**Autonomous floor scrubber-dryer: product brief**

**Who and why**
- Cleaning contractors wash shops, clinics and stations at night with too few staff. They own their machines and pay for every repair.
- They want a robot that washes and dries hard floors alone, and that their own technician can keep running.

**Volume and cost**
- 2,000 a year. Factory cost aim: 6,000 euros.

**Work**
- Scrub at least 400 mm wide and leave no water behind, also in curves of 0.5 m radius.
- Carry at least 25 L of clean and 20 L of waste water.
- Work 3 hours per charge on a 24 V supply. Travel at 1 m/s.
- Climb and hold on ramps of 8 %, full.

**Size and mass**
- Pass doors 800 mm clear. Turn round in an aisle of 1,200 mm.
- No higher than 1,200 mm, so that staff see over it.
- At most 170 kg dry, for the contractors' tail lifts.

**Existing docking station**
- Charging contacts centred 432 and 476 mm above the floor.
- Drain connection at 364 mm, fill nozzle at 894 mm, all on the machine's centre line at its back.

**People**
- Can be pushed by hand without power. The handle takes 500 N pushed, pulled or pressed down.
- Parts that wear on the floor are changed without tools.
- Both tanks can be reached by hand for cleaning.
- Safe among the public to IEC 63327.

**Environment**
- Indoors, 5 to 40 °C; wet floors, detergent, grit, door thresholds, kicks.

**Our shop and suppliers**
- Machining, casting, forging, plastics and rubber moulding, extrusion, sheet and tube work, stamping, welding, coating, wire forming, electronics assembly, and the usual trade in bought units.

## Design

**What the floor and the ramp ask**

I allow 148 kg dry and 54 kg of water, so 202 kg. On 8 % this pulls back with 158 N. Rolling takes about 40 N and the squeegee's drag about 35 N: 233 N steady. Starting at 0.5 m/s² adds 101 N. Over thresholds I double the static loads.

**Turning in 1,200 mm**

Two driven wheels and one caster turn the machine about the middle of the axle, so the farthest point sets the aisle. The nose is 426 mm ahead of the body's widest line. An axle near the back, 250 mm behind that line, would sweep 2 × (426 + 250) = 1,352 mm. At 96 mm behind it, the sweep is 1,044 mm. The caster stands in front, the brushes between, the squeegee behind.

A geared wheel drive would be cheaper in magnets, but is hard to push by hand unless a clutch frees it. I take hub motors without gears. With tyres of 150 mm the steady climb needs 233 × 0.075 / 2 = 8.7 N m a wheel, against 12 rated; starting needs 12.5 against a peak of 24. At 153 rpm they give 1.2 m/s. Each spring-applied brake holds 18 N m, together 480 N against 158, and a latching lever frees it without power.

The axle carries the wheel's middle 58 mm out from its plate. With 900 N on a wheel, the section at its flats (20 mm round cut to 17 high, bored 9: about 680 mm³) sees 77 MPa, or 154 when doubled. Sharp corners raise this locally, so I take 42CrMo4. Bearings 6005 and 6003 carry the hub.

**Scrubbing, then drying what was scrubbed**

A single disc would be as wide as the path and push the axle back. Two counter-rotating discs of 228 mm at 234 mm centres cover 462 mm and cancel each other's side pull. The deck presses with about 25 kg: some 20 of its own weight and 5 from two springs. On a wet floor with friction 0.2, a disc needs 123 N × 0.2 × 0.088 m = 2.2 N m; at 0.4, 4.3. The gearmotors are rated for 4.5, so little more that their heat on such grippy floors is to be tested.

The deck hangs on two parallel links 150 mm long, since a vertical slide would fill with grit. A self-locking 750 N actuator lifts about 200 N. Its upper pin rides in slots with 24 mm of travel, so the lowered deck follows the floor.

The squeegee is 696 mm wide. In a curve of 0.5 m radius the brushes wet a band from 311 to 758 mm from the turning centre; with the beam centred, the blade tips run at 248 and 870. It trails on a pivot with ±13° of swing, centred by springs. A second actuator of the same type lifts it: about 6 kg at 220 mm, over an 80 mm lever, is 160 N.

**Two tanks under one lid**

Stacked tanks would leave the lower mouth out of reach. With some 200 mm of hand room between them the machine would stand near 1,270 mm, over the limit. Side by side across the machine, one driven wheel would lose load as water moves over. So they stand one behind the other, both mouths under the lid, and the machine is 1,070 mm high.

They are rotationally moulded HDPE, 6 mm thick. Blow moulding is faster, but its tools are hard to pay back at 2,000 a year under this cost aim. Ports are drilled and their fittings spin-welded. The turbine holds the waste tank under vacuum, and a ball float shuts the air off before water reaches it.

**Three hours inside 170 kg**

The mean draw is 480 W: turbine throttled to 170, brushes 170, wheels 50 at about 0.5 m/s, electronics 55, the rest 35. Three hours take 1,440 Wh, which is 24 V and 60 Ah. Lead batteries that give this without early wear weigh about 60 kg and bring the machine to 192 kg. Lithium iron phosphate weighs 16 kg. It stands low, over the axle.

**A frame of flat plates, a skin of mouldings**

One 8 mm steel plate carries nearly everything; masts, hoops and brackets are welded to it. A tube frame would need a bracket for each unit, while the plate takes their screws in tapped holes. Laser and press brake need no special dies, which suits 2,000 a year and the cost aim. Threads for shells and units lie mostly in steel and survive repairs.

The shells are injection moulded ABS, mostly 3 mm. Thermoformed ones have cheaper tools, but can't carry screw cups and laps, and every opening must be trimmed. The body parts at its widest line, so most openings can face the mould's pull. The squeegee beam is die cast: two curved seats, hose spigot and bosses in one piece. Blades are die cut from sheet, the cheapest form for something replaced often.

**Pushing, tipping and meeting people**

The handle is a loop of 25 × 2 mm steel tube, bolted to a stay on the rear mast, so its load bypasses the shells. A 500 N pull at the grip, 788 mm above the plate, puts about 138 MPa in the mast's foot. Heels behind the wheels land at about 8° of backward tilt.

A scanning lidar in the slot above the bumper and a depth camera under the lid see ahead; a 3D lidar would eat too much of the cost aim. Near people the machine keeps to 0.3 m/s. Slowing from 1.2 m/s at 0.5 m/s² takes 1.35 m, so it must begin 2.35 m away from them; the controller's rule covers only the last metre, and the earlier start has to be added. The safety edge and the stop button's two contacts hold two relays in series, which cut drives, brakes, pumps and valves without software.

**Bought units, cables and hoses**

Motors, brakes, actuators, turbine, pumps, valves, battery, sensors, filters and caster are bought. Drivers can draw 109 A with every peak at once, so the main circuit is 125 A in 16 mm² cable, run low. Wheel leads leave through hollow axles. Deck leads hang in slack loops. A trunk and a USB lead climb the rear mast to a hub, and two leads go on to the lid. Suction runs in 32 mm hose.

The charging bars stay dead until a relay closes in the dock. A socket on the left charges without it and wakes a flat battery.

**Building and mending it**

The frame is welded and coated first. Then come wheels, deck and squeegee arm, turbine and battery, electronics, and the tanks as one group from the left. Top ring, lid, shells and handle follow; the squeegee is hung on last.

Brushes pull off their magnets and slide out under the side skirt. Hand knobs free the squeegee, and thumb screws its blades. With it off, a hand from behind reaches the five thumb screws of the floor strip, and the knobs and knurled nuts of the rollers; socket screws and hexagon nuts would need tools there. The front door is held by magnets and opens on the main switch and the electronics box.

**Check against the brief**

- Path: met, 462 mm, but for the 6 mm between the discs: this relies on tufts splaying under load, which a trial must show.
- Drying in curves: the width covers it; pickup to be tested.
- Waste water: met, about 23 L. Clean water: not surely met. The tank holds about 29.6 L to its full mark, 26 beside the filter housings, of which some 24 can be used before the empty mark. Moulding and float tolerances can eat the 1 L above the 25, so the tank must grow; by how much depends on whether the buyer means usable water.
- Three hours at 24 V: 3.0 on paper at 0.5 m/s with no reserve for ageing; to be tested. At 1 m/s missed: 75 N takes about 100 W from the battery, so 530 W in all and 2.7 hours. With a fifth kept for ageing the battery must grow to 85 Ah, some 7 kg and 40 % in volume more. Turbine and pumps must make way for it; where they go is still open.
- Speed: met, 1.2 m/s.
- Ramp: motors and brakes suffice; grip on wet tiles to be tested.
- Door: met, about 707 mm with the squeegee swung. Aisle: met, 1,044 mm. Height: met, 1,070 mm. Mass: met, 148 kg, or some 155 with the larger battery.
- Dock heights: met, 432 and 476 mm for the contacts, 364 for the drain and 894 for filling. The drain spout points 8° down and falls 8 mm to its mouth, so it sits at 372; at 364 its mouth would be 8 mm too low. Its fit in the dock is to be tested.
- Pushing without power: met; with the brakes latched open, rolling takes 40 N, a lowered squeegee 35 and stopped brushes up to 245 × 0.4 = 98, so 173 N on the level. Handle load: the mast's 138 MPa stay below the 235 of its steel; tube and stay have still to be calculated; screws, welds and the plate under the mast are to be tested. With the brakes on, the machine tips back before a pull reaches 500 N: missed there. It could fall on whoever pulls, so supports must reach beyond the heels, at least 500 × 0.99 / (148 × 9.81) = 0.34 m behind the centre of mass as it lies once the machine has tilted on to them; their room beside the swinging squeegee, within the 800 mm door and clear of a ramp's foot, has to be worked out.
- Wear parts without tools: met for brushes, squeegee, blades, floor strip and squeegee rollers. Bristle skirt, tyres and caster wheel need tools: missed there. The skirt must get hand screws within reach and come off downward, since its flange now lies on top of the deck, round motors and links. The deck rises only 40 mm: how a hand gets to the screws in its middle, and how a skirt 63 mm high passes under the side skirts, has to be worked out. Whether tyres and caster wheel may go on needing tools is a question to the buyer.
- Tanks reached by hand: met, through mouths 250 mm long and at least 112 wide; the middle of the clean tank only once its filter bottles are out.
- Thresholds: not shown. The steel heels ride 10 mm above the floor and can catch on a higher ridge once the wheels are past it; the buyer must name the heights, and the heels be shaped to suit.
- IEC 63327, kicks, 5 to 40 °C with a fanless electronics box, and life in wet and grit: to be tested. The corner sensors also watch for drops, and a surge on their signal lines could kill an input unseen. So the board's inputs have surge clamps, and the controller stops the wheels when a sensor falls silent.
- Cost: not costed; the parts must be priced against the 6,000 euros before release. Laser-cut frame, rotationally moulded tanks, die-cut blades and the single scanning lidar serve it.

Weak spots:

- A strip of about 120 mm along a wall stays unscrubbed, because the discs end 117 mm inside the blade tips. The buyer has yet to say whether staff can wash it.
- The battery comes out only after pumps and hoses.
- The side skirts thin to about 1.9 mm at one spot, where the kick test must aim.

The model below still lacks the larger battery, a larger clean tank, the supports against tipping, a bristle skirt that comes off by hand and the earlier slowing for people, and they hold up its release.

design.py (build123d, millimetres) builds the pieces and their assembly, and ends with product, the parts list, where each made piece names the folder of its shop programs. Its other words: bodies: what moves as one, the first standing still; joins: how the copies of a body hold; joints: a tree, each at 0 in the pose drawn; stops: copies that meet at the end of a range; loops: pins that close a linkage; rolls: how it runs on the floor; springs: their two ends; cables: drawn only; order: each copy with the way it comes from, and how far; show: about six seconds of the product at work; along: threaded on before the wire is fixed; carries: the load of its use; yearly: how many are made in a year; spec: the ratings, loads, sizes and flows of such a product; drives: what moves each axis; tools: tool points with their payload. Part 1 of 5:

FILE: design.py
"""Autonomous floor scrubber-dryer with two disc brushes. +x is the way it drives, +y its left, x = 0 the widest line of the body."""
import math
from functools import cache

from build123d import *


SIDES = (1, -1)  # left, right
UP, DOWN, AHEAD, BACK = (0, 0, 1), (0, 0, -1), (1, 0, 0), (-1, 0, 0)
FOOT = (Align.CENTER, Align.CENTER, Align.MIN)
CLEAR = {3: 3.4, 4: 4.5, 5: 5.5, 6: 6.6, 8: 9}  # ISO 273 medium
PILOT, PILOT_CLEAR = 2.8, 3.9  # for tapping screws of 3.5
SHELL_HOLE = 5  # for M4 into the welded frame

# Body
WALL, REAR_WALL, GAP, DRAFT = 3, 3.5, 0.4, 1
LAP, LAP_ROOT, LAP_SEAT, LAP_BACK = 7, 5, 4.2, 6.7  # a shell's edge reaches under its neighbour: how far, its root, and the depths of its two faces
LIP, LIP_SEAT, LIP_FOOT, LAP_FROM = 5, 1.3, 640, 90  # the half lap at the crease, and the y at which the rear laps start
HEM = 193  # lower edge of the body, top of the lidar slot
STATIONS = [(HEM, 335, 350, 316), (470, 326, 327, 307), (745, 301, 282, 284), (1020, 276, 212, 238)]  # z, reach back, reach ahead, half width
CREASE = math.tan(math.radians(2))
SEAM = [(185, 175), (137, 350), (41, 550), (-74, 700), (-187, 800), (-320, 882)]  # x, z between the grey and the black shells
RIM_Z, RIM_SLOPE = 940, 0.29
RIM = Plane((0, 0, RIM_Z), x_dir=(1, 0, -RIM_SLOPE), z_dir=(RIM_SLOPE, 0, 1))
DOOR_TOP, DOOR_HALF_TOP, DOOR_HALF_FOOT, DOOR_BEVEL = 577, 103, 146, 20
DOOR_MAGNETS = [(s * 50, z) for z in (340, 480) for s in SIDES]
FRONT_CUPS = [(s * y, z) for y, z in ((72, 540), (92, 275)) for s in SIDES]
FRONT_SPRUE, REAR_SPRUE, SPRUE_HOLE = (0, 545), (0, 432), 8  # drilled out behind the door and the lower charging bar
SWELL, BAND = 8, 22  # the lower back stands proud below an arched band
SKIRT_REACH, SKIRT_HALF, SKIRT_HEM = 386, 320, 38
RECESS_X, RECESS_BAR, RECESS_STEM, RECESS_Z = -280, 172, 64, (198, 287, 394)
REAR_CUPS = [(s * y, z) for y, z in ((72, 846), (40, 320)) for s in SIDES]
TOP_CUPS = [(s * 20, 945) for s in SIDES]
HATCH_SCREWS = [(s * y, z) for y, z in ((50, 216), (150, 336)) for s in SIDES]
SPOUT_Z, BEACON_Z = 372, 597  # the spout falls 8 to its mouth
BAR_Z, BAR_LENGTH, BAR_HEIGHT, BAR_T, BAR_RADIUS, BAR_SCREW = (432, 476), 145, 24, 4, 285, 50
STUD_TIP = 24.4  # ahead of the middle of a bar's back
GRILLE_X, GRILLE_Z, GRILLE_SLOTS, GRILLE_PITCH = -93, 308, 9, 5
WING_SCREW, LUG_Y, LUG_T = (155, 219), 240, 4
WING_MAGNET = (55, 418)  # on the flange of the shelf
HOSE_FOOT, HOSE_TOP, HOSE_SLOT = Vector(32, 303, 250), Vector(-172, 251, 542), 50  # the drain hose's line on the left side
HOSE_WAY = (HOSE_TOP - HOSE_FOOT).normalized()
HOSE_LINE = Plane(HOSE_FOOT, x_dir=Vector(0, 1, 0) - HOSE_WAY * HOSE_WAY.Y, z_dir=HOSE_WAY)
TROUGH_FLOOR, CLIP_AT, CLIP_BOSS = 24, (100, 310), 8  # below the hose's axis, along it, and under a clip
HOSE_BEND, ADAPTER_BARB = 30, (62, 40)  # the barb lies so far inside the hose's line, and is so long
CHARGE_SOCKET, CHARGE_SIZE = (34, 276), (37, 48, 16)  # SB50, under the foot of the drain hose
CHARGE_SCREWS = [(CHARGE_SOCKET[0] + u * 9.5, CHARGE_SOCKET[1] + 4) for u in SIDES]
PORT_Z, PORT_SIZE = 894, (144, 46)
POD_Z, POD_WINDOW_Z, POD_EYE, POD_EYE_D = 534, 553, (0, 519), 6
POD_SCREWS, POD_PAD = [(s * 52, POD_Z) for s in SIDES], 5.5
BROW = Plane((295, 0, 780), x_dir=(0, 1, 0), z_dir=(math.cos(math.radians(29)), 0, -math.sin(math.radians(29))))
BROW_EYE, BROW_EYE_D = (0, 762), 7
BROW_SCREWS = [(s * 88, 830) for s in SIDES]

# Bumper and side skirts
BUMPER_HEM, BUMPER_TOP, COLLAR_TOP, NOSE = 48, 150, 188, 422
BUMPER_SEAM = [(190, 160), (250, 320)]
LIP_GAP, SWEEP_FROM, APRON_POINTS = (218, 274), 60, 128  # the x between which the apron has no lip, and at which its shoulder starts to rise
EDGE_LEAD = (257, -270, 53)  # where the safety edge's lead passes the hem
BUMPER_CUPS, NOSE_SCREWS = [(230, s * 88) for s in SIDES], [(345, s * 59) for s in SIDES]
SKIRT_CUPS, GUSSET_X = [(35, 272), (122, 250)], 18
EYE_AT, EYE_TURN, EYE_Z = (350, 152), 33, 112  # corner sensor windows
EYE_SCREWS = [(-26, s * 24, 14) for s in SIDES]

# Lid
LID_SLOPE = 0.245
LID = Plane((-5, 0, 1013), x_dir=(1, 0, -LID_SLOPE), z_dir=(LID_SLOPE, 0, 1))
LID_ROWS = [(-100, 228, 268, 231), (-17, 225, 231, 217), (0, 212, 212, 195)]  # height, reach back, reach ahead, half width
TROUGH_DEPTH, TAIL_HALF = 10, 75
HINGE_AT, HINGE_Y, LID_OPENS = (-256, 0, 1033), 50, 80
HINGE_SCREWS, HINGE_SEAT, HINGE_T = [(u, s * (HINGE_Y + 9)) for s in SIDES for u in (-190, -110)], -34.3, 8
STOP_U, SKY_U = -150, 145
BUTTONS = [(-55, 168), (-10, 168), (35, 168), (-32, -168), (12, -168)]
SCREEN_SIZE, SCREEN_SCREWS, SCREEN_SEAT = (136, 218), [(u, s * 146) for u in (-78, 62) for s in SIDES], -12
LINER_SCREWS, LINER_SEAT, LINER_FLOOR = [(u, s * 125) for u in (-130, 130) for s in SIDES], -16, -48
LINER_LEAD = -185
GRIP_W, GRIP_SIZE, GRIP_BACK = -50, (92, 44), 214
RING_SCREWS = [(u, s * y) for u, y in ((213, 62), (-231, 12)) for s in SIDES]

# Handle
HANDLE_D, HANDLE_WALL, HANDLE_BEND, HANDLE_TURN, HANDLE_ROOT, HANDLE_HALF, HANDLE_FLAT = 25, 2, 40, 135, 90, 242, 80
HANDLE = Plane((-197, 0, 964), x_dir=(1, 0, -0.22), z_dir=(0.22, 0, 1))
HANDLE_ARC = (HANDLE_HALF - HANDLE_BEND * (1 - math.sin(math.radians(HANDLE_TURN))) - HANDLE_FLAT) / math.sin(math.radians(HANDLE_TURN))
HANDLE_BACK = -(HANDLE_BEND + HANDLE_ARC) + (HANDLE_BEND - HANDLE_ARC) * math.cos(math.radians(HANDLE_TURN))
PLUG_COLLAR, PLUG_SPIGOT, PLUG_TONGUE, PLUG_FLATS, PLUG_SCREWS = 54, 6, 49, (-2, 10), (12, 36)
TUBE_ROOT, SWITCH_Y = HANDLE_ROOT + PLUG_COLLAR, -135
SWITCH_SCREWS = [(HANDLE_BACK + HANDLE_ARC - math.sqrt(HANDLE_ARC ** 2 - (y + HANDLE_FLAT) ** 2), y) for y in (SWITCH_Y + 24, SWITCH_Y - 24)]
SWITCH_LEAD, ROOT_LEAD = tuple((a + b) / 2 for a, b in zip(*SWITCH_SCREWS)), (0, -TUBE_ROOT - 16)
BLOCK_POSTS, MODE_BUTTON, MODE_HOLE, MODE_LEAD = [(s * 20, 984) for s in SIDES], (-309, 0, 950), 16.5, 10

# Frame
BASE_Z, BASE_T, BASE_R, BASE_CENTRES, BASE_BACK = 196, 8, 296, (-5, 28), -272
BASE_TOP = BASE_Z + BASE_T
MAST_T, REAR_MAST_X, REAR_MAST_HALF, FRONT_MAST_X, BOX_X, BOX_HALF, BOX_TOP = 4, -243, 85, 185, 257, 130, 570
BOX_BACK = FRONT_MAST_X + MAST_T
SHELF_Z, SHELF_T, SHELF_HALF, HOOP_X, HOOP_HALF, HOOP_T, HOOP_SCREW = 430, 4, 233, (-185, 160), 216, 6, 194
SHELF_SCREWS = [(x, s * HOOP_SCREW) for x in HOOP_X for s in SIDES]
COVER_SCREWS = [(s * 113, z) for z in (305, 550) for s in SIDES]
COVER_HALF = BOX_HALF - MAST_T - 1  # the box's cover goes between the legs of the front mast
LEAF_SCREWS = [(s * (HINGE_Y - 9), z) for s in SIDES for z in (956, 973)]
GROMMET_D, GROMMETS, BASE_GROMMETS = 26, [(0, 572)] + [(s * BAR_SCREW, 420) for s in SIDES], [(210, -52)] + [(210, s * 108) for s in SIDES]
STAY_T, STAY_HEIGHT = 8, 30
MAST_TIPS = HANDLE.origin.X + PLUG_FLATS[0] - STAY_T

# Running gear
AXLE_X, WHEEL_R, WHEEL_Y, WHEEL_PLATE_Y, WHEEL_PLATE_T = -96, 75, 248, 190, 10
RIM_D, RIM_BORE, RIM_HALF, COVER_T, COVER_D, COVER_PCD = 134, 120, 24, 4, 136, 127
AXLE_SHOULDER, AXLE_FLATS, BRAKE_D, BRAKE_PCD = WHEEL_PLATE_Y - WHEEL_Y, 17, 100, 66
AXLE_END, AXLE_BORE, LEAD_SLOT, RIM_TAP = AXLE_SHOULDER - 35, 9, (-10, 11, 8), 9  # the slot's two ends and its width
COVER_INSIDE, RIM_CHAMFER, ENCODER_SEAT = 21, 1.4, 18  # the chamfer squeezes an O-ring of 1 by 18 %
LEVER_Z, LEVER_LENGTH, LEVER_REST, LEVER_THROW = (-44, -40), 165, 20, 15  # hand release of a brake
CASTER_X, CASTER_TRAIL, CASTER_R, CASTER_TOP, CASTER_T = 324, 25, 50, 128, 8
CASTER_SCREWS = [(CASTER_X + u * 30, s * 40) for u in SIDES for s in SIDES]
STRIP = Plane((-181, 0, 3), x_dir=(0, 1, 0), z_dir=(math.cos(math.radians(23)), 0, math.sin(math.radians(23))))
STRIP_HALF, STRIP_HEIGHT, STRIP_T, CLAMP_T, STRIP_SCREWS = 283, 56, 4, 2, [(k * 120, 46) for k in range(-2, 3)]

# Brush deck
DISC_X, DISC_Y, DISC_D, DECK_RAISED, DECK_LIFT, DECK_Z, DECK_T, DECK_R, TUFTS = 88, 117, 228, 13, 40, 68, 6, 126, 150
DECK_TOP = DECK_Z + DECK_T
MOTOR_PCD, DRIVE_PCD, SHAFT_D, KEYWAY, HUB_Z = 84, 70, 16, (5, 10.3), (38, 47, 53, 66)
DRIVE_PINS, HUB_MAGNETS, BRUSH_RING = 60, 0, (52, 88, 1.5)  # angles of the first of three, and the steel ring that the magnets hold
DRIVE_PIN_HOLE = 5.98  # reamed, a press fit for ISO 2338 pins 6 m6
LINK_X, LINK_LENGTH, LINK_Z, CHEEK_Y, LINK_T, LINK_Y = -80, 150, (110, 152), 40, 5, 41.7
DECK_PIN_X, PIN_D, BUSH_D = LINK_X + LINK_LENGTH, 10, 12
PIN_SHANK, PIN_HEAD, PIN_GROOVE, PIN_TIP = 9.9, (15, 3), (8, 1.3), 4.5
BRACKET_SCREWS = [(DECK_PIN_X + u * 16, s * 16) for s in SIDES for u in SIDES]
SKIRT_SCREWS = [(DISC_X + u * 117, 0) for u in SIDES] + [(DISC_X + u * 75, s * (DISC_Y + 90)) for u in SIDES for s in SIDES]
NOZZLES = [(DISC_X + 62, s * (DISC_Y + 52)) for s in SIDES]
GUTTER_R = 81  # of the brushes, under the nozzles
TOWER_FRONT, LINK_WEB, POST_PIN_Z, POST_HALF, POST_BACK = -62, 22, 370, 24.5, -26
FLOAT, SIDE_PLAY, SPRING_Y, POST_ANCHOR_Z = 24, 0.3, POST_HALF + 9, POST_PIN_Z - 118
DECK_OUT, ARM_OUT = DECK_RAISED + 18, 21  # the rods' last travel; the deck's is 14 for worn bristles and 4 for dips

# Squeegee, drawn lowered and then turned up about its pivot
ARM_PIVOT, SQUEEGEE_RAISED, ARM_LEVER, SWING_X, SWING, SWING_STOP = (-120, 0, 102), 10, 80, -245, 13, 80
RAISED = Pos(ARM_PIVOT) * Rot(0, SQUEEGEE_RAISED, 0) * Pos(ARM_PIVOT).inverse()
ARM_PIN = (RAISED * Pos(ARM_PIVOT[0] - ARM_LEVER, 0, ARM_PIVOT[2])).position
SWING_D, SWING_THREAD, SWING_HEAD, SWING_FLATS = 16, 10, (34, 5), 27
OUTER_SEAT, INNER_SEAT = (325, 708), (564, 909)  # centre and radius of the beam's two blade seats
BLADE_HALF, BLADE_T, BLADE_HEIGHT, BEAM_HALF, BEAM_FOOT, BEAM_TOP, STRAP_HALF, STRAP_FOOT = 348, 4, 60, 335, 22, 74, 332, 17
INNER_STRAP_T, OUTER_STRAP_T = 4, 5  # the outer strap is tapped M5
BLADE_SCREWS, BLADE_SCREW_Z, NOTCH_PITCH = (-280, -60, 60, 280), 40, 50
YOKE_T, ARM_Z, SUCTION_X, KNOB_TAP, KNOBS = 5, 80, -364, 12, [(-322, s * 92) for s in SIDES]
SPIGOT_D, SPIGOT_BORE, SPIGOT_HEIGHT = 32, 25, 14  # for a 32 mm suction hose
ROLLER_X, ROLLER_Y, ROLLER_Z, ROLLER_R = -272, 172, 24, 20  # the blades lie over by 4 to 7 before the rollers bear
ARM_ANCHOR, YOKE_ANCHOR = (-165, 102), (-264, 122)  # of the centring springs

# Water and air
TANK_FOOT, TANK_TOP, TANK_WALL, MOUTH_R, GASKET_T = SHELF_Z + SHELF_T, 862, 6, 40, 6
WASTE_TANK, CLEAN_TANK = (-202, -18, 250), (-13, 180, 245)  # back, front, radius of the sides; 5 clear of the masts and of each other
WASTE_FULL, CLEAN_FULL, CLEAN_EMPTY = 790, 838, 464  # where the floats trip: at 24 litres, and at 30 and 2
WASTE_MOUTH, CLEAN_MOUTH = (-110, 116, 250), (82, 112, 250)  # centre, length, width
VACUUM_PORT, INLET_PORT, DRAIN_PORT, RETURN_PORT = (-68, -196), (-138, -152), (-68, 196), (-130, 152)
OUTLET_PORT, PLUG_PORT, FILTER_PORTS, TRANSFER_PORT = (22, 145), (22, 196), [(80, s * 65) for s in SIDES], (80, -160)
BIG_PORTS, SMALL_PORTS = [VACUUM_PORT, INLET_PORT, DRAIN_PORT], [RETURN_PORT, OUTLET_PORT, PLUG_PORT, *FILTER_PORTS, TRANSFER_PORT]
BIG_HOLE, SMALL_HOLE, FLANGE_WIDTH, INSERT_HOLE, INSERT_FLANGE = 36, 24, 5, 14, (24, 3.7)  # for spin-welded fittings and inserts
TANK_INSERTS = [(x, s * y) for x, y in ((-146, 105), (-55, 125), (25, 95), (116, 125)) for s in SIDES]
TRAY_INSERTS = [(x, s * 154) for x in (-125, 104) for s in SIDES]
TRAY_Z, TRAY_T, TRAY_RIM, TANKS_MIDDLE = TANK_TOP + INSERT_FLANGE[1], 2.5, 8, -15
RISER_Z, STANDPIPE_Z, STANDPIPE_ARM, BALL_D, BALL_LIFT = 822, 826, 98, 36, 16
SHUT_OFF = Vector(VACUUM_PORT[0], 70, 836)  # under the mouth and near the middle, where slopes and turns hardly move the water
FLOATS, FLOAT_THREAD, FILL_PORT = [(-75, 185), (66, 184)], 24, (22, -185)
MUFFLER, TAIL_PIPE, TAIL_END = Vector(70, -36, 96), 52, 125  # its cuff on the turbine, the pipe along it, and the height of the pipe's end
EXHAUST = (VACUUM_PORT[0] + MUFFLER.X + TAIL_PIPE, VACUUM_PORT[1] + MUFFLER.Y)
TURBINE_FEET = [(VACUUM_PORT[0] + 74 * math.cos(math.radians(a)), VACUUM_PORT[1] + 74 * math.sin(math.radians(a))) for a in (0, 180, 270)]
PUMPS, VALVES = [(-65, 180), (-65, 232)], [(104, 218), (-228, 128)]  # dosing and recycling; dosing and dock drain
PUMP_FEET, VALVE_FEET = [(u * 72, u * 14) for u in SIDES], [(0, s * 22) for s in SIDES]

# Electrics
BATTERY_X, BATTERY_HALF, BATTERY_HEIGHT = (-145, 30), 128, 190
BATTERY_SCREWS = [(x, s * 48) for x in (BATTERY_X[0] - 7, BATTERY_X[1] + 7) for s in SIDES]
LIDAR_X, LIDAR_SCREWS = 281, [(281, s * 37) for s in SIDES]
BASE_UNITS = {"Contactor": (214, -164), "Fuse block": (108, -206), "Converter": (214, 164), "Drain adapter": (63, 232), "Main switch": (282, -80)}
KNOB_Z = BASE_TOP + 26  # of the main switch, behind the door
UNIT_FEET, DOCK_RELAY = [(0, s * 24) for s in SIDES], (14 - BAR_SCREW, BAR_Z[1])
BOX_UNITS = {"Computer": (0, 502, 170, 116, 48), "Traction driver": (-52, 292, 84, 80, 32), "Cleaning driver": (52, 292, 84, 80, 32)}  # y, z, width, height, depth
BOARD_Z, BOARD_SIZE, BOARD_HOLES, STANDOFF = 394, (150, 76), [(u * 70, v * 33) for u in SIDES for v in SIDES], 10
CAMERA = BROW.offset(-4).shift_origin((BROW.offset(-4) * Pos(0, 8)).position)
CAMERA_FOOT, BRACKET_T = [(s * 18, 765) for s in SIDES], 2
HUB_TOP, HUB_FOOT, HUB_X, HUB_SLOT_Z, HUB_SCREWS = 790, 720, REAR_MAST_X - 14, 860, [(s * 57, 755) for s in SIDES]
DRIVER_LANE, PLUG_PITCH, SLOT_SIZE = 222, 10, (84, 24)
CABLE_SLOTS = [Location((s * 52, DRIVER_LANE)) for s in SIDES] + [Location((s * 102, BOARD_Z), 90) for s in SIDES]
PLUGS = {**{name: (58, (k - 2) * PLUG_PITCH) for k, name in enumerate(("Dosing valve", "Drain valve", "Dosing pump", "Recycling pump", "Rear hub"))},
         **{name: (-58, (k - 1) * PLUG_PITCH) for k, name in enumerate(("Contactor", "Supply"))}, "Computer": (-30, 31),
         **{name: ((k - 2.5) * 20, -31) for k, name in enumerate(("Right brake", "Right sensor", "Safety edge", "Drivers", "Left sensor", "Left brake"))}}  # on the controller board


# ---------------------------------------------------------------- shapes that many pieces use

def place(point, way=UP):
    """A location at point whose z axis points that way."""
    return Location(Plane(tuple(point), z_dir=tuple(way)))


def rounded(*corners):
    """A flat outline through corners (x, y) or (x, y, radius)."""
    spots, ends, edges = [Vector(c[0], c[1]) for c in corners], [], []
    for k, (corner, here) in enumerate(zip(corners, spots)):
        before, after = (spots[k - 1] - here).normalized(), (spots[(k + 1) % len(spots)] - here).normalized()
        setback = corner[2] / math.tan(math.acos(before.dot(after)) / 2) if len(corner) > 2 else 0
        ends.append((here + before * setback, here + after * setback, -before))
    for k, (start, end, heading) in enumerate(ends):
        if (ends[k - 1][1] - start).length > 1e-6:
            edges.append(Edge.make_line(ends[k - 1][1], start))
        if (end - start).length > 1e-6:
            edges.append(Edge.make_tangent_arc(start, heading, end))
    face = Face(Wire(edges))
    return face if face.normal_at().Z > 0 else -face


def mirrored(*corners):
    """An outline that is symmetric about its y axis, from the corners of its +x side."""
    return rounded(*corners, *[(-c[0], *c[1:]) for c in reversed(corners)])


def oblong(width, height, radius):
    return mirrored((width / 2, -height / 2, radius), (width / 2, height / 2, radius))


def facing(x, y=0, z=0):
    """The plane across the robot at x: its x is the robot's y, its y is up."""
    return Plane((x, y, z), x_dir=(0, 1, 0), z_dir=AHEAD)


def lengthwise(y):
    """The plane along the robot at y: its x is the robot's x, its y is up; it extrudes toward -y."""
    return Plane.XZ.offset(-y)


def slab(face, plane, depth):
    return Solid.extrude(plane * face, plane.z_dir * depth)


def ruled(*faces):
    return Solid.make_loft([f.outer_wire() for f in faces], ruled=True)


def rod(point, way, diameter, length, draft=0):
    """A round pin from point along way; with draft it widens as it goes."""
    plane = Plane(tuple(point), z_dir=tuple(way))
    if draft:
        return Solid.make_cone(diameter / 2, diameter / 2 + length * math.tan(math.radians(draft)), length, plane)
    return Solid.make_cylinder(diameter / 2, length, plane)


def block(x, y, z):
    return Solid.make_box(abs(x[1] - x[0]), abs(y[1] - y[0]), abs(z[1] - z[0]), Plane((min(x), min(y), min(z))))


def cup(seat, way, length, hole=SHELL_HOLE):
    """A moulded screw cup that stands on seat and opens that way: its outside, its bore and its hole."""
    floor = Vector(seat) + Vector(way) * WALL
    return rod(seat, way, 15, length, DRAFT), rod(floor, way, 10, length + 20, DRAFT), rod(Vector(seat) - Vector(way), way, hole, WALL + 2)


def screw_boss(seat, way, length, depth=10):
    """A boss for a tapping screw, from its seat along way: its outside and its pilot hole."""
    return rod(seat, way, 7, length, DRAFT), rod(Vector(seat) - Vector(way), way, PILOT, depth + 1)


def strip(points, thickness, radius):
    """The section of a bent sheet along its middle line."""
    spots, left, right = [Vector(p) for p in points], [], []
    ways = [(b - a).normalized() for a, b in zip(spots, spots[1:])]
    for k, here in enumerate(spots):
        before, after = ways[max(k - 1, 0)], ways[min(k, len(ways) - 1)]
        across = Vector(-before.Y - after.Y, before.X + after.X) * (thickness / 2 / (1 + before.dot(after)))
        turn = before.cross(after).Z
        radii = [(), ()] if abs(turn) < 1e-9 else [(radius,), (radius + thickness,)][::1 if turn > 0 else -1]
        left.append(((here + across).X, (here + across).Y, *radii[0]))
        right.append(((here - across).X, (here - across).Y, *radii[1]))
    return rounded(*right, *reversed(left))


def turned(*corners):
    """A half section (radius, z) that is to be revolved about z."""
    return Plane.XZ * rounded(*corners)


def circle_of(diameter, count, start=0):
    return [(diameter / 2 * math.cos(math.radians(start + 360 * k / count)), diameter / 2 * math.sin(math.radians(start + 360 * k / count))) for k in range(count)]


def blend(value, start, end):
    part = min(max((value - start) / (end - start), 0), 1)
    return part * part * (3 - 2 * part)


# ---------------------------------------------------------------- the body's outer form

def girth(z):
    """Reach back, reach ahead and half width at height z, on a smooth curve through the stations."""
    weights = [math.prod((z - other[0]) / (row[0] - other[0]) for other in STATIONS if other is not row) for row in STATIONS]
    return [sum(w * row[k] for w, row in zip(weights, STATIONS)) for k in (1, 2, 3)]


def oval_point(side, turn, z, reach, half):
    """A point of a half oval that leans in from the crease; turn runs from the left side (0) to the right (pi)."""
    s = math.sin(turn)
    return Vector(side * reach * s, (half - CREASE * reach * s * (1 - s)) * math.cos(turn), z)


def skin(side, turn, z, inset=0, swell=0):
    back, ahead, half = girth(z)
    return oval_point(side, turn, z, (ahead if side > 0 else back + swell) - inset, half - inset)


def skin_x(side, y, z, inset=0, swell=0):
    turn = math.pi / 2
    for _ in range(12):
        turn += (skin(side, turn, z, inset, swell).Y - y) / 290
    return skin(side, turn, z, inset, swell).X


def door_depth(z):
    return 2 + 8 * (z - HEM) / (DOOR_TOP - HEM)


def half_section(point, inset):
    """A section through point(turn), which runs on a little past the crease and is closed straight across."""
    past = 0.03 + 0.003 * abs(inset)
    points = [point(-past + (math.pi + 2 * past) * k / 16) for k in range(17)]
    return Wire([Edge.make_spline(points, parameters=list(range(17))), Edge.make_line(points[-1], points[0])])


@cache
def half_body(side, inset=0, sunk=False):
    """The front (1) or rear (-1) half of the body; sunk: at the level of the door."""
    heights = [160 - inset + k * (880 + 2 * inset) / 6 for k in range(7)]
    return Solid.make_loft([half_section(lambda t: skin(side, t, z, inset + sunk * door_depth(z)), inset + 10 * sunk) for z in heights])


@cache
def back_body(inset=0):
    """The black back: skirt, flare, proud lower part, band and upper part."""
    band = lambda t: 250 + 450 * math.sin(t) - 120 * math.sin(t) ** 2
    brim = lambda t: 135 + 30 * math.sin(t) ** 2 - inset / 2
    hem, top = HEM - inset / 2, 900 + inset
    skirt = lambda t: oval_point(-1, t, 25 - inset, SKIRT_REACH + 1 - inset, SKIRT_HALF + 1 - inset)
    edge = lambda t: oval_point(-1, t, brim(t), SKIRT_REACH - inset, SKIRT_HALF - inset)
    hollow = lambda t: oval_point(-1, t, 0.55 * brim(t) + 0.45 * hem, 361 - inset * 1.1, 318 - inset)
    lower = [lambda t, f=k / 3: skin(-1, t, hem + f * (band(t) - BAND / 2 - hem), inset, SWELL) for k in range(4)]
    upper = [lambda t, f=k / 4: skin(-1, t, top + (1 - f) * (band(t) + BAND / 2 - top), inset) for k in range(5)]
    zones = [[half_section(row, inset) for row in rows] for rows in ([skirt, edge], [edge, hollow, lower[0]], lower, [lower[-1], upper[0]], upper)]
    faces = [face for rows in zones for face in Shell.make_loft(rows).faces()]
    return Solid(Shell(faces + [Face(zones[0][0]), Face(zones[-1][-1])])).fix()


def black_zone(grow):
    """All that lies behind and below the seam."""
    line = [Vector(x + grow, z + grow) for x, z in SEAM]
    corners = [line[-1], Vector(-450, line[-1].Y), Vector(-450, 0), Vector(line[0].X, 0), line[0]]
    return slab(Face(Wire([Edge.make_spline(line), *Wire.make_polygon(corners, close=False).edges()])), lengthwise(400), 800)


def under_rim(x0, x1):
    """The room between the hem and the top ring, from x0 to x1."""
    top = lambda x: RIM_Z - RIM_SLOPE * x - WALL * math.hypot(1, RIM_SLOPE) - 0.3
    return slab(rounded((x0, HEM), (x1, HEM), (x1, top(x1)), (x0, top(x0))), lengthwise(390), 780)


def door_outline(grow):
    foot = DOOR_HALF_FOOT + (DOOR_HALF_FOOT - DOOR_HALF_TOP) * 20 / (DOOR_TOP - HEM)
    return mirrored((foot + grow, HEM - 20), (DOOR_HALF_TOP + grow, DOOR_TOP + grow, 14 + grow / 2))


def door_recess(offset):
    """The bevel round the door and the step below it; offset gives its back."""
    def draped(grow, x):
        return Wire([Edge.make_spline([Vector(x(p.X, p.Y), p.X, p.Y) for p in (edge @ (k / 6) for k in range(7))], parameters=list(range(7))) for edge in door_outline(grow).outer_wire().order_edges()])
    outer, inner = DOOR_BEVEL * 1.3 + offset, GAP * 2 + offset
    return Solid.make_loft([draped(outer + 5, lambda y, z: 400),
                            draped(outer, lambda y, z: skin_x(1, y, z, offset - 0.3 * door_depth(z))),
                            draped(inner, lambda y, z: skin_x(1, y, z, offset + door_depth(z))),
                            draped(inner - 3, lambda y, z: 220)], ruled=True)


def tee(grow, x):
    low, mid, high = RECESS_Z
    return facing(x) * mirrored((RECESS_STEM + grow, low - grow, 6 + grow), (RECESS_STEM + grow, mid - grow, 8 - grow), (RECESS_BAR + grow, mid - grow, 12 + grow), (RECESS_BAR + grow, high + grow, 12 + grow))


def hose_slot(grow, y):
    run = Vector(HOSE_TOP.X - HOSE_FOOT.X, HOSE_TOP.Z - HOSE_FOOT.Z)
    middle = Location(((HOSE_TOP.X + HOSE_FOOT.X) / 2, (HOSE_TOP.Z + HOSE_FOOT.Z) / 2), math.degrees(math.atan2(run.Y, run.X)))
    width = HOSE_SLOT + 2 * grow
    return lengthwise(y) * middle * oblong(run.length + width, width, width / 2 - 2)


def rim_point(side, turn, inset):
    """A point of the body's upper edge, in the rim's plane."""
    z = RIM_Z
    for _ in range(6):
        z = RIM_Z - RIM_SLOPE * skin(side, turn, z, inset).X
    return tuple(RIM.to_local_coords(skin(side, turn, z, inset)))[:2]


def rim_outline(inset, w):
    points = [(*rim_point(side, math.pi * (k if side > 0 else 12 - k) / 12, inset), w) for side in SIDES for k in range(12)]
    return Face(Wire([Edge.make_spline(points[6:] + points[:6], periodic=True, parameters=list(range(25)))]))


LIGHT_LEADS = [rim_point(-1, math.pi * turn, 15.5) for turn in (0.18, 0.82)]


def egg(w, back, ahead, half):
    return Face(Wire([Edge.make_ellipse((ahead + back) / 2, half, Plane(((ahead - back) / 2, 0, w)))]))


@cache
def apron(inset=0):
    """Bumper and side skirts as one form: lip, wall, shoulder and collar. The lip sinks into the wall at the seams, and the shoulder sweeps up at its rear end, the collar's foot in step with it."""
    def row(reach, half, z, flush=0, pad=0, sink=0, sweep=0, early=0):
        points = []
        for k in range(APRON_POINTS):
            turn = math.pi * (2 * k / APRON_POINTS - 0.5)
            s, c = math.sin(turn), math.cos(turn)
            x, full = (reach - inset) * s, 1 + 0.18 * (s * c) ** 2
            sunk = 1 - sink / half * blend(x * full, LIP_GAP[0] - 14, LIP_GAP[0] + 10) * blend(x * full, LIP_GAP[1] + 14, LIP_GAP[1] - 10)
            wide = half - inset + flush * blend(x, SWEEP_FROM, -10) + pad * blend(x, 90, -30)
            points.append((x * full * sunk, wide * c * full * sunk, z(max(s, -0.25)) + sweep * blend(s * NOSE, SWEEP_FROM + 20 + early, -10)))
        return Wire([Edge.make_spline(points, periodic=True, parameters=list(range(APRON_POINTS + 1)))])
    fall = lambda z: lambda s: z - 11 * (1 - s) ** 2
    return Solid.make_loft([row(NOSE + 1, 325, lambda s: 20 - inset, pad=3, sink=4.5), row(NOSE, 324, fall(62 - inset / 2), pad=3, sink=4.5), row(415, 318, fall(70 - inset / 2), pad=5),
                            row(411, 316.6, lambda s: 104, pad=5), row(410, 316, lambda s: 109), row(409.2, 315.2, lambda s: 131 - 18 * s ** 4 - inset / 3, sweep=42),
                            row(365, 301, lambda s: BUMPER_TOP - inset, flush=13, sweep=32), row(252, 299, lambda s: BUMPER_TOP + 0.5 - inset, flush=14, sweep=33, early=40),
                            row(250, 298, lambda s: COLLAR_TOP - inset, flush=14)], ruled=True)


@cache
def lid_body(inset=0):
    """The lid with its hinge tail and screen bezel, in the lid's own frame."""
    drops = (inset, inset * 0.45, inset)
    shrinks = (inset * 1.05, inset, inset * 0.35)
    with BuildPart() as form:
        add(ruled(*[egg(w - drop, back - less, ahead - less, half - less) for (w, back, ahead, half), drop, less in zip(LID_ROWS, drops, shrinks)]))
        add(ruled(*[Plane.XY.offset(w) * rounded((u, -y), (-150, -y), (-150, y), (u, y)) for w, u, y in
                    ((-80 - inset, -263 + inset, TAIL_HALF + 2 - inset), (-31 - inset / 2, -261 + inset, TAIL_HALF + 1 - inset), (-0.6 - inset, -213 + inset / 4, TAIL_HALF - inset))]))
        add(ruled(Plane.XY.offset(-1 - inset) * oblong(200 - inset / 2, 276 - inset / 2, 16), Plane.XY.offset(4 - inset) * oblong(164 - inset / 2, 246 - inset / 2, 8)))
    return form.part.solid()


# ---------------------------------------------------------------- shells

@cache
def front_blank():
    cups = [cup((BOX_X + MAST_T, y, z), AHEAD, 90) for y, z in FRONT_CUPS]
    pads = [rod((skin_x(1, y, z) - 8, y, z), AHEAD, 9, 20, DRAFT) for y, z in BROW_SCREWS]
    room = half_body(1, WALL).cut(door_recess(WALL).cut(half_body(1, 2 * WALL + 0.1, True))).cut(*[c[0] for c in cups], *pads)
    with BuildPart() as shell:
        add(half_body(1))
        add(door_recess(0).cut(half_body(1, WALL + 0.1, True)), mode=Mode.SUBTRACT)
        add(under_rim(GAP / 2, 420).cut(black_zone(GAP / 2)), mode=Mode.INTERSECT)
        add(room, mode=Mode.SUBTRACT)
        add(half_body(1, LIP_SEAT).intersect(block((-2, LIP + GAP), (-330, 330), (LIP_FOOT - 3, 1000))), mode=Mode.SUBTRACT)
        for _, bore, hole in cups:
            add(bore.fuse(hole), mode=Mode.SUBTRACT)
        with BuildSketch(facing(230)):
            with Locations((BASE_UNITS["Main switch"][1], KNOB_Z)):
                Circle(26)  # for the main switch
            with Locations((0, 410)):
                RectangleRounded(160, 200, 15)  # for the door's magnets and the air of the electronics box
            with Locations((0, 800)):
                RectangleRounded(104, 56, 8)  # for the cameras
            with Locations((0, 768)):
                SlotOverall(28, 16, rotation=90)
            with Locations(*BROW_SCREWS):
                Circle(PILOT_CLEAR / 2)
        extrude(amount=150, mode=Mode.SUBTRACT)
    return shell.part


def make_front_shell():
    with BuildPart() as shell:
        add(front_blank())
        add(rod((280, *FRONT_SPRUE), AHEAD, SPRUE_HOLE, 40), mode=Mode.SUBTRACT)
    return shell.part


def make_door():
    posts = [rod((BOX_X + MAST_T + 3, y, z), AHEAD, 10, 80, DRAFT / 2) for y, z in DOOR_MAGNETS]
    with BuildPart() as door:
        add(half_body(1, 0, True))
        add(slab(door_outline(0), facing(240), 150).intersect(block((230, 400), (-200, 200), (HEM, 700))), mode=Mode.INTERSECT)
        add(half_body(1, WALL, True).cut(*posts), mode=Mode.SUBTRACT)
        for y, z in DOOR_MAGNETS:
            add(rod((skin_x(1, y, z, door_depth(z)) - 5, y, z), BACK, 5, 80, DRAFT / 2), mode=Mode.SUBTRACT)
    return door.part


@cache
def rear_top_blank():
    cups = [cup((REAR_MAST_X, y, z), BACK, 60) for y, z in TOP_CUPS]
    middle = slab(rounded((-400, 20 - LAP_FROM), (-200, -LAP_FROM - 10), (-200, LAP_FROM + 10), (-400, LAP_FROM - 20)), Plane.XY.offset(500), 500)
    lap = black_zone(LAP_ROOT / 2).cut(black_zone(-LAP)).intersect(block((-390, -GAP / 2), (-380, 380), (510, 990))).solid().cut(middle)
    root = black_zone(LAP_ROOT).intersect(block((-395, 2), (-385, 385), (505, 995))).solid().cut(middle)
    with BuildPart() as shell:
        add(half_body(-1))
        add(under_rim(-400, -GAP / 2).cut(black_zone(GAP / 2)), mode=Mode.INTERSECT)
        add([half_body(-1, LAP_SEAT).intersect(side).solid() for side in lap.solids()])
        add(half_body(1, LIP_SEAT + 0.2).intersect(block((-2, LIP), (-330, 330), (LIP_FOOT, RIM_Z - 8))))
        add(half_body(-1, WALL).cut(root).fuse(half_body(-1, LAP_BACK)).cut(*[c[0] for c in cups]), mode=Mode.SUBTRACT)
        for _, bore, hole in cups:
            add(bore.fuse(hole), mode=Mode.SUBTRACT)
        with BuildSketch(facing(-255)):
            with Locations((0, PORT_Z)):
                SlotOverall(PORT_SIZE[0] - 16, PORT_SIZE[1] - 16)
            with Locations(*BLOCK_POSTS):
                Circle(9)
        extrude(amount=-60, mode=Mode.SUBTRACT)
    return shell.part


def handle_hole(side):
    return rod((HANDLE.origin.X, side * 140, HANDLE.origin.Z), (0, side, 0), HANDLE_D + 1, 220)


def make_rear_top_shell():
    with BuildPart() as shell:
        add(rear_top_blank())
        add([handle_hole(s) for s in SIDES] + [rod(MODE_BUTTON, AHEAD, MODE_LEAD, 40)], mode=Mode.SUBTRACT)
    return shell.part


def bar_seat(z):
    """The x of a charging bar's inner face, on the centre line."""
    return skin_x(-1, 0, z - BAR_HEIGHT / 2, 0, SWELL) - 0.6


def bar_screw_x(z):
    return bar_seat(z) + 12.5


def skirt_pad(side, inset):
    """The raised end of the side skirt's rail."""
    outline = lambda g: rounded((-80 - g, 60 - g * 0.6, 4), (20, 58 - g * 0.6), (20, 113 + g * 0.6), (-46 - g * 0.6, 111 + g * 0.6, 4))
    lean = lambda y: Plane((0, side * y, 0), x_dir=(1, side * 0.06, 0), z_dir=(side * 0.06, -1, 0))
    return ruled(lean(312 - inset) * outline(6 - inset * 1.5), lean(324.5 - inset) * outline(-inset * 1.5))


@cache
def rear_shell_blank():
    cups = [cup((REAR_MAST_X, y, z), BACK, 70) for y, z in REAR_CUPS]
    bosses = [screw_boss((RECESS_X + 10, y, z), BACK, 9, 12) for y, z in HATCH_SCREWS]
    pads = [rod((bar_screw_x(z), s * BAR_SCREW, z), BACK, 11, 20, DRAFT) for z in BAR_Z for s in SIDES]
    pads += [rod((skin_x(-1, y, z, 0, SWELL) + POD_PAD, y, z), BACK, 9, 20, DRAFT) for y, z in POD_SCREWS]
    room = back_body(REAR_WALL).fuse(*[skirt_pad(s, REAR_WALL) for s in SIDES]).cut(ruled(tee(WALL, RECESS_X + WALL), tee(WALL + 2, -360)))
    with BuildPart() as shell:
        add(back_body())
        add([skirt_pad(s, 0) for s in SIDES])
        for z in BAR_Z:
            seat = ruled(facing(-322, 0, z) * oblong(BAR_LENGTH + 5, BAR_HEIGHT + 3, 2), facing(-350, 0, z) * oblong(BAR_LENGTH + 3.6, BAR_HEIGHT + 1.6, 2))
            add(seat.intersect(rod((bar_seat(z) + BAR_RADIUS, 0, z - 20), UP, 2 * BAR_RADIUS, 40)))
        add(ruled(tee(0, RECESS_X), tee(2, -363)), mode=Mode.SUBTRACT)
        edge = rounded((-GAP / 2, 950), (-GAP / 2, 130), (-62, SKIRT_HEM), (-234, SKIRT_HEM + 1, 30), (-293, 140, 60), (-400, 166), (-400, 950))
        add(slab(edge, lengthwise(390), 780).intersect(black_zone(-GAP / 2)), mode=Mode.INTERSECT)
        add([c[0].intersect(back_body(1)).solid() for c in cups[:2]])  # the upper cups reach in above the seam
        add(room.cut(*[c[0] for c in cups], *[b[0] for b in bosses], *pads), mode=Mode.SUBTRACT)
        for _, bore, hole in cups:
            add(bore.fuse(hole), mode=Mode.SUBTRACT)
        with BuildSketch(facing(-262)):
            with Locations(*HATCH_SCREWS):
                Circle(PILOT / 2)
            with Locations(*[(s * BAR_SCREW, z) for z in BAR_Z for s in SIDES]):
                Circle(CLEAR[5] / 2)
            with Locations(*POD_SCREWS):
                Circle(PILOT_CLEAR / 2)
            with Locations((0, POD_WINDOW_Z - 1)):
                RectangleRounded(64, 18, 4)  # for the rear camera
            with Locations((0, SPOUT_Z)):
                Circle(19)
            with Locations((0, BEACON_Z)):
                Circle(7)
        extrude(amount=-100, mode=Mode.SUBTRACT)
    return shell.part


def grille(side):
    """The slots of a side grille, in a leaning hexagon; they run right across it"""
    slots = []
    for k in range(GRILLE_SLOTS):
        up = (k - GRILLE_SLOTS // 2) * GRILLE_PITCH
        x, half = GRILLE_X - 0.25 * up, 26 - 0.45 * abs(up)
        slots.append(block((x - half, x + half), (side * 270, side * 380), (GRILLE_Z + up - 1.25, GRILLE_Z + up + 1.25)))
    return slots


def hose_opening():
    return ruled(hose_slot(0, 205), hose_slot(1.5, 380))


def make_rear_shell():
    with BuildPart() as shell:
        add(rear_shell_blank())
        add(grille(1) + grille(-1) + [hose_opening(), rod((-320, *REAR_SPRUE), BACK, SPRUE_HOLE, 30)], mode=Mode.SUBTRACT)
    return shell.part


def wing_zone(grow, foot, top, draft=0.6 * DRAFT, reach=100):
    """Between crease and seam, narrowing outward."""
    def outline(side):
        more = side * reach * math.tan(math.radians(draft))
        return lengthwise(298 - side * reach) * rounded((-grow - more, foot - more), (300, foot - more), (300, top + more), (-grow - more, top + more))
    return ruled(*map(outline, SIDES)).intersect(black_zone(grow).rotate(Axis((0, 270, 0), UP), 1.2 * draft)).solid()

@cache
def wing():
    outside, bore, hole = cup((WING_SCREW[0], LUG_Y, WING_SCREW[1]), (0, 1, 0), 70)
    x, z = WING_MAGNET
    with BuildPart() as part:
        add(half_body(1).intersect(wing_zone(-GAP / 2, HEM, 700)))
        add(half_body(1, LAP_SEAT).intersect(wing_zone(LAP, HEM, 588)))
        room = half_body(1, WALL).intersect(wing_zone(-LAP_ROOT, HEM - 5, 700, 2 * DRAFT, 108)).solid().fuse(half_body(1, LAP_BACK))
        add(room.cut(outside, rod((x, SHELF_HALF + 3, z), (0, 1, 0), 10, 80, DRAFT / 2)), mode=Mode.SUBTRACT)
        add([bore.fuse(hole), rod((x, 300, z), (0, -1, 0), 5, 80, DRAFT / 2)], mode=Mode.SUBTRACT)
    return part.part


def make_left_wing():
    with BuildPart() as part:
        add(wing())
        add(hose_opening(), mode=Mode.SUBTRACT)
        # The recess runs out at the hem, round the charging socket
        add(slab(rounded((-20, HEM - 1), (64, HEM - 1), (56, HOSE_FOOT.Z + 6), (GAP / 2 + LAP_ROOT + 1, 300), (GAP / 2 + LAP_ROOT + 1, 326), (0, 339), (0, 362), (-20, 385)), lengthwise(380), 120), mode=Mode.SUBTRACT)
    return part.part


def make_right_wing():
    with BuildPart() as part:
        add(wing())
        mirror(about=Plane.XZ, mode=Mode.REPLACE)
    return part.part


CLIP_SEATS = [(HOSE_LINE * Pos(-TROUGH_FLOOR, 0, along)).position for along in CLIP_AT]


@cache
def trough_blank():
    def tub(offset):
        return ruled(hose_slot(offset - 1, 200), hose_slot(offset + 1, 340 - offset)).split(Plane((HOSE_LINE * Pos(-TROUGH_FLOOR - offset, 0)).position, z_dir=HOSE_LINE.x_dir))
    with BuildPart() as trough:
        add(tub(WALL))
        add([rod(seat - HOSE_LINE.x_dir * CLIP_BOSS, (0, 1, 0), 7, CLIP_BOSS - 1, 2 * DRAFT) for seat in CLIP_SEATS])
        add([rod(seat - HOSE_LINE.x_dir * CLIP_BOSS / 2 - Vector(0, 6, 0), (0, 1, 0), 1.5, 12) for seat in CLIP_SEATS], mode=Mode.SUBTRACT)  # they lead the drill
        add(tub(0), mode=Mode.SUBTRACT)
        add(block((-400, -2), (150, 400), (150, 700)).cut(back_body(REAR_WALL)), mode=Mode.SUBTRACT)
        add(block((-2, 100), (304, 400), (150, 700)), mode=Mode.SUBTRACT)
        add(rod((HOSE_LINE * Pos(-TROUGH_FLOOR - 1, 0, 1)).position - Vector(0, 10, 0), (0, 1, 0), 43, 20), mode=Mode.SUBTRACT)
    return trough.part


def make_hose_trough():
    # The recess for the drain hose is bonded in as a piece of its own
    with BuildPart() as trough:
        add(trough_blank())
        add([rod(seat + HOSE_LINE.x_dir, -HOSE_LINE.x_dir, PILOT, CLIP_BOSS + 3) for seat in CLIP_SEATS], mode=Mode.SUBTRACT)
    return trough.part


def make_hatch():
    with BuildPart() as hatch:
        extrude(tee(-1.5, RECESS_X), amount=2.5, dir=BACK)
        with BuildSketch(facing(RECESS_X)):
            with Locations(*HATCH_SCREWS):
                Circle(PILOT_CLEAR / 2)
            with Locations((0, SPOUT_Z)):
                Circle(10.25)
        extrude(amount=-3, mode=Mode.SUBTRACT)
    return hatch.part


@cache
def brow_blank():
    def form(inset):
        face = BROW.offset(-inset) * mirrored((54 - inset, -35 + inset, 12), (70 - inset, 36 - inset * 0.9, 12))
        waist = Plane((282 - inset, 0, 785), x_dir=(0, 1, 0), z_dir=(1, 0, -0.45)) * mirrored((64 - inset, -41 + inset * 1.2, 16), (84 - inset, 41 - inset * 0.8, 12))
        root = facing(196 - inset, 0, 820) * mirrored((92 - inset, -76 + inset, 40), (158 - inset, 84 - inset, 12))
        return ruled(face, waist, root)
    with BuildPart() as brow:
        add(form(0))
        add(form(2.4).cut(*[rod((240, y, z), AHEAD, 6.5, 50, DRAFT / 2) for y, z in BROW_SCREWS]), mode=Mode.SUBTRACT)
        add([rod((235, y, z), AHEAD, PILOT, 43) for y, z in BROW_SCREWS], mode=Mode.SUBTRACT)
        add(half_body(1), mode=Mode.SUBTRACT)
        add(under_rim(150, 400), mode=Mode.INTERSECT)
        with BuildSketch(facing(275)):
            with Locations((0, 786)):
                RectangleRounded(88, 24, 9)
        extrude(amount=50, mode=Mode.SUBTRACT)
    return brow.part


def make_brow():
    with BuildPart() as brow:
        add(brow_blank())
        add(rod((275, *BROW_EYE), AHEAD, BROW_EYE_D, 50), mode=Mode.SUBTRACT)
    return brow.part


def dock_window(x=-352):
    return ruled(*[facing(u, 0, POD_WINDOW_Z) * oblong(48 - (u + 336) / 40, 10 - (u + 336) / 40, 4) for u in (-322, x)])


@cache
def pod_blank():
    def form(inset):
        profile = rounded((-305 + inset, 564.5 - inset), (-332 + inset, 563 - inset), (-333 + inset, 545 - inset / 2), (-344.5 + inset * 1.2, POD_Z + 2 - inset / 4), (-334.5 + inset, 509.5 + inset), (-305 + inset, 508 + inset))
        plan = ruled(facing(-304 + inset, 0, POD_Z) * mirrored((52 - inset, -44, 20), (78 - inset, 0), (76 - inset, 40)), facing(-350, 0, POD_Z) * mirrored((46 - inset, -43, 20), (72 - inset, 0), (70 - inset, 39)))
        return Solid.revolve(Plane.XZ * profile, 60, Axis((-40, 0, 0), UP)).rotate(Axis((-40, 0, 0), UP), -30).intersect(plan).solid()
    with BuildPart() as pod:
        add(form(0))
        add(form(2.5).cut(*[rod((-350, y, z), AHEAD, 7.5, 40, -DRAFT / 2) for y, z in POD_SCREWS]), mode=Mode.SUBTRACT)
        add([rod((-310, y, z), BACK, PILOT, 24) for y, z in POD_SCREWS], mode=Mode.SUBTRACT)
        add(back_body(), mode=Mode.SUBTRACT)
        add(dock_window(), mode=Mode.SUBTRACT)
    return pod.part


def make_rear_pod():
    with BuildPart() as pod:
        add(pod_blank())
        add(rod((-322, *POD_EYE), BACK, POD_EYE_D, 30), mode=Mode.SUBTRACT)
    return pod.part


def make_slit_port():
    with BuildPart() as port:
        with BuildSketch(facing(-255, 0, PORT_Z)):
            SlotOverall(*PORT_SIZE)
            SlotOverall(PORT_SIZE[0] - 20, 2, mode=Mode.SUBTRACT)
            SlotOverall(PORT_SIZE[1] - 16, 2, rotation=90, mode=Mode.SUBTRACT)
        extrude(amount=-50)
        add(half_body(-1, -3), mode=Mode.INTERSECT)
        add(half_body(-1), mode=Mode.SUBTRACT)
    return port.part


@cache
def handle_block_blank():
    def form(inset):
        profile = rounded((-260 + inset, 1001 - inset), (-310.5 + inset, 999.5 - inset, 4), (-311 + inset, 976.8 - inset), (-329 + inset * 1.4, 976.5 - inset), (-312 + inset, 921 + inset, 9), (-260 + inset, 919.5 + inset))
        plan = ruled(*[facing(x, 0, 960) * mirrored((40 + g - inset, -46, 14), (67 + g - inset, 21), (67 + g - inset, 45)) for x, g in ((-259 + inset, 2), (-340, 0))])
        return slab(profile, lengthwise(100), 200).intersect(plan).solid()
    cups = [cup((REAR_MAST_X, y, z), BACK, 66) for y, z in BLOCK_POSTS]
    well = lambda offset: rod(Vector(MODE_BUTTON) + (offset, 0, 0), BACK, 36 + 2 * offset, 30, DRAFT)
    with BuildPart() as part:
        add(form(0))
        add(form(WALL).cut(well(WALL)), mode=Mode.SUBTRACT)
        add(half_body(-1, -0.3), mode=Mode.SUBTRACT)
        add([c[0] for c in cups])
        add([c[1].fuse(c[2]) for c in cups], mode=Mode.SUBTRACT)
        add(well(0), mode=Mode.SUBTRACT)
    return part.part


def make_handle_block():
    with BuildPart() as part:
        add(handle_block_blank())
        add(rod(MODE_BUTTON, AHEAD, MODE_HOLE, WALL), mode=Mode.SUBTRACT)
    return part.part


def bumper_zone(grow):
    """All that lies ahead of the two seams between bumper and side skirts."""
    (x0, y0), (x1, y1) = BUMPER_SEAM
    return slab(rounded((x0 - grow, y0), (x1 - grow, y1), (450, y1), (450, -y1), (x1 - grow, -y1), (x0 - grow, -y0)), Plane.XY, 250)


def apron_hem():
    return slab(rounded((-80, 34), (228, BUMPER_HEM), (460, BUMPER_HEM), (460, 220), (-80, 220)), lengthwise(380), 760)


def eye_place(side):
    return Location((EYE_AT[0], side * EYE_AT[1], EYE_Z), (0, 0, side * EYE_TURN))


def make_bumper():
    cups = [cup((x, y, BASE_Z), DOWN, BASE_Z - COLLAR_TOP + 1) for x, y in BUMPER_CUPS]
    bosses = [screw_boss((eye_place(s) * Pos(p)).position, UP, 30, 17) for s in SIDES for p in EYE_SCREWS]
    bosses += [screw_boss((x, y, CASTER_TOP + CASTER_T), UP, 14, 10) for x, y in NOSE_SCREWS]
    with BuildPart() as bumper:
        add(apron())
        add(bumper_zone(-GAP).intersect(apron_hem()), mode=Mode.INTERSECT)
        add([rod((x, y, BASE_Z), DOWN, 15, BASE_Z - COLLAR_TOP + 1, DRAFT) for x, y in BUMPER_CUPS])
        add(apron(WALL).cut(*[b[0] for b in bosses]), mode=Mode.SUBTRACT)
        add([b[1] for b in bosses] + [c[1].fuse(c[2]) for c in cups], mode=Mode.SUBTRACT)
        add([block((150, x), (-y, y), (z, 200)) for x, y, z in ((220, 125, 170), (238, 70, 170), (260, 24, 153))], mode=Mode.SUBTRACT)  # for cables, caster bracket and lidar
        add(ruled(*[Plane((*EDGE_LEAD[:2], z)) * oblong(width, 30, 1) for z, width in ((BUMPER_HEM - 1, 13), (EDGE_LEAD[2] + 3, 11))]), mode=Mode.SUBTRACT)
        for s in SIDES:
            add(eye_place(s) * ruled(oblong(26, 76, 12), Plane.XY.offset(45) * oblong(32, 84, 15)), mode=Mode.SUBTRACT)
            add((eye_place(s) * Pos(-5, 0) * ruled(oblong(30, 94, 14), Plane.XY.offset(45) * oblong(34, 104, 16))).cut(apron(WALL / 2)), mode=Mode.SUBTRACT)  # the window's sunk surround
    return bumper.part


def make_left_skirt():
    cups = [cup((x, y, BASE_Z), DOWN, BASE_Z - COLLAR_TOP + 1) for x, y in SKIRT_CUPS]
    with BuildPart() as skirt:
        add(apron())
        edge = rounded((3, 220), (3, 129), (-72, 18), (300, 18), (300, 220))
        add(slab(edge, lengthwise(380), 200).intersect(apron_hem()).solid().cut(bumper_zone(GAP)), mode=Mode.INTERSECT)
        add([c[0] for c in cups])
        add(apron(WALL), mode=Mode.SUBTRACT)
        add([c[1].fuse(c[2]) for c in cups], mode=Mode.SUBTRACT)
        with BuildSketch(Plane.XY.offset(170)):
            add(rounded((-5, 258), (70, 258, 120), (205, 175), (205, 150), (-5, 150)))
        extrude(amount=25, mode=Mode.SUBTRACT)
    return skirt.part


def make_right_skirt():
    with BuildPart() as skirt:
        add(make_left_skirt())
        mirror(about=Plane.XZ, mode=Mode.REPLACE)
    return skirt.part


def make_top_ring():
    floor = -TROUGH_DEPTH
    with BuildPart() as ring:
        add(ruled(rim_outline(-0.1, -WALL), rim_outline(0, 0)))
        add(ruled(rim_outline(9, floor - WALL), rim_outline(5, -WALL + 1)))
        add(ruled(rim_outline(11.5, floor), rim_outline(7.5, 1)), mode=Mode.SUBTRACT)
        add(ruled(egg(floor - 1, 219.5, 194.5, 202.5), egg(floor + 5, 219, 194, 202)))
        add(ruled(egg(floor - WALL - 1, 216.5, 191.5, 199.5), egg(floor + 6, 217, 192, 200)), mode=Mode.SUBTRACT)
        with BuildSketch(Plane.XY.offset(floor + 1)):
            with Locations(*RING_SCREWS):
                Circle(SHELL_HOLE / 2)
            with Locations(*LIGHT_LEADS):
                Circle(2.4)
            with Locations(*[(-242, s * (HINGE_Y - 9)) for s in SIDES]):
                RectangleRounded(18, 22, 2)  # for the hinges
        extrude(amount=-WALL - 2, mode=Mode.SUBTRACT)
    return ring.part


@cache
def lid_blank():
    seats = [(SCREEN_SCREWS, SCREEN_SEAT, 9), (LINER_SCREWS, LINER_SEAT, 12), (HINGE_SCREWS, HINGE_SEAT, 28)]
    bosses = [screw_boss((u, y, w), UP, 4 - w, depth) for spots, w, depth in seats for u, y in spots]
    dimple = lambda offset: Solid.make_cone(14 + offset / 3, 30 + offset / 3, 4, Plane((SKY_U, 0, -3 - offset)))
    below = rounded((-320, 6), (-244, 6), (-240, -TROUGH_DEPTH), (320, -TROUGH_DEPTH), (320, -80), (-320, -80))
    with BuildPart() as lid:
        add(lid_body())
        add(LID.location.inverse() * RIM.location * slab(below, lengthwise(300), 600), mode=Mode.SUBTRACT)
        add(dimple(0), mode=Mode.SUBTRACT)
        add(lid_body(WALL).cut(dimple(WALL), *[b[0] for b in bosses]), mode=Mode.SUBTRACT)
        add([b[1] for b in bosses], mode=Mode.SUBTRACT)
        with BuildSketch(Plane.XY.offset(5)):
            RectangleRounded(*SCREEN_SIZE, 4)
            with Locations((STOP_U, 0)):
                Circle(11.15)  # IEC 60947-5-1, 22 mm
            with Locations(*BUTTONS, (SKY_U, 0)):
                Circle(8.1)
        extrude(amount=-14, mode=Mode.SUBTRACT)
    return lid.part


def grip_outline(grow, u):
    return facing(u, 0, GRIP_W) * oblong(GRIP_SIZE[0] + 2 * grow, GRIP_SIZE[1] + 2 * grow, 14 + grow)


def grip_opening():
    return ruled(grip_outline(0, 205), grip_outline(1.5, 320))


def make_lid():
    with BuildPart() as lid:
        add(lid_blank())
        add(grip_opening(), mode=Mode.SUBTRACT)
    return lid.part
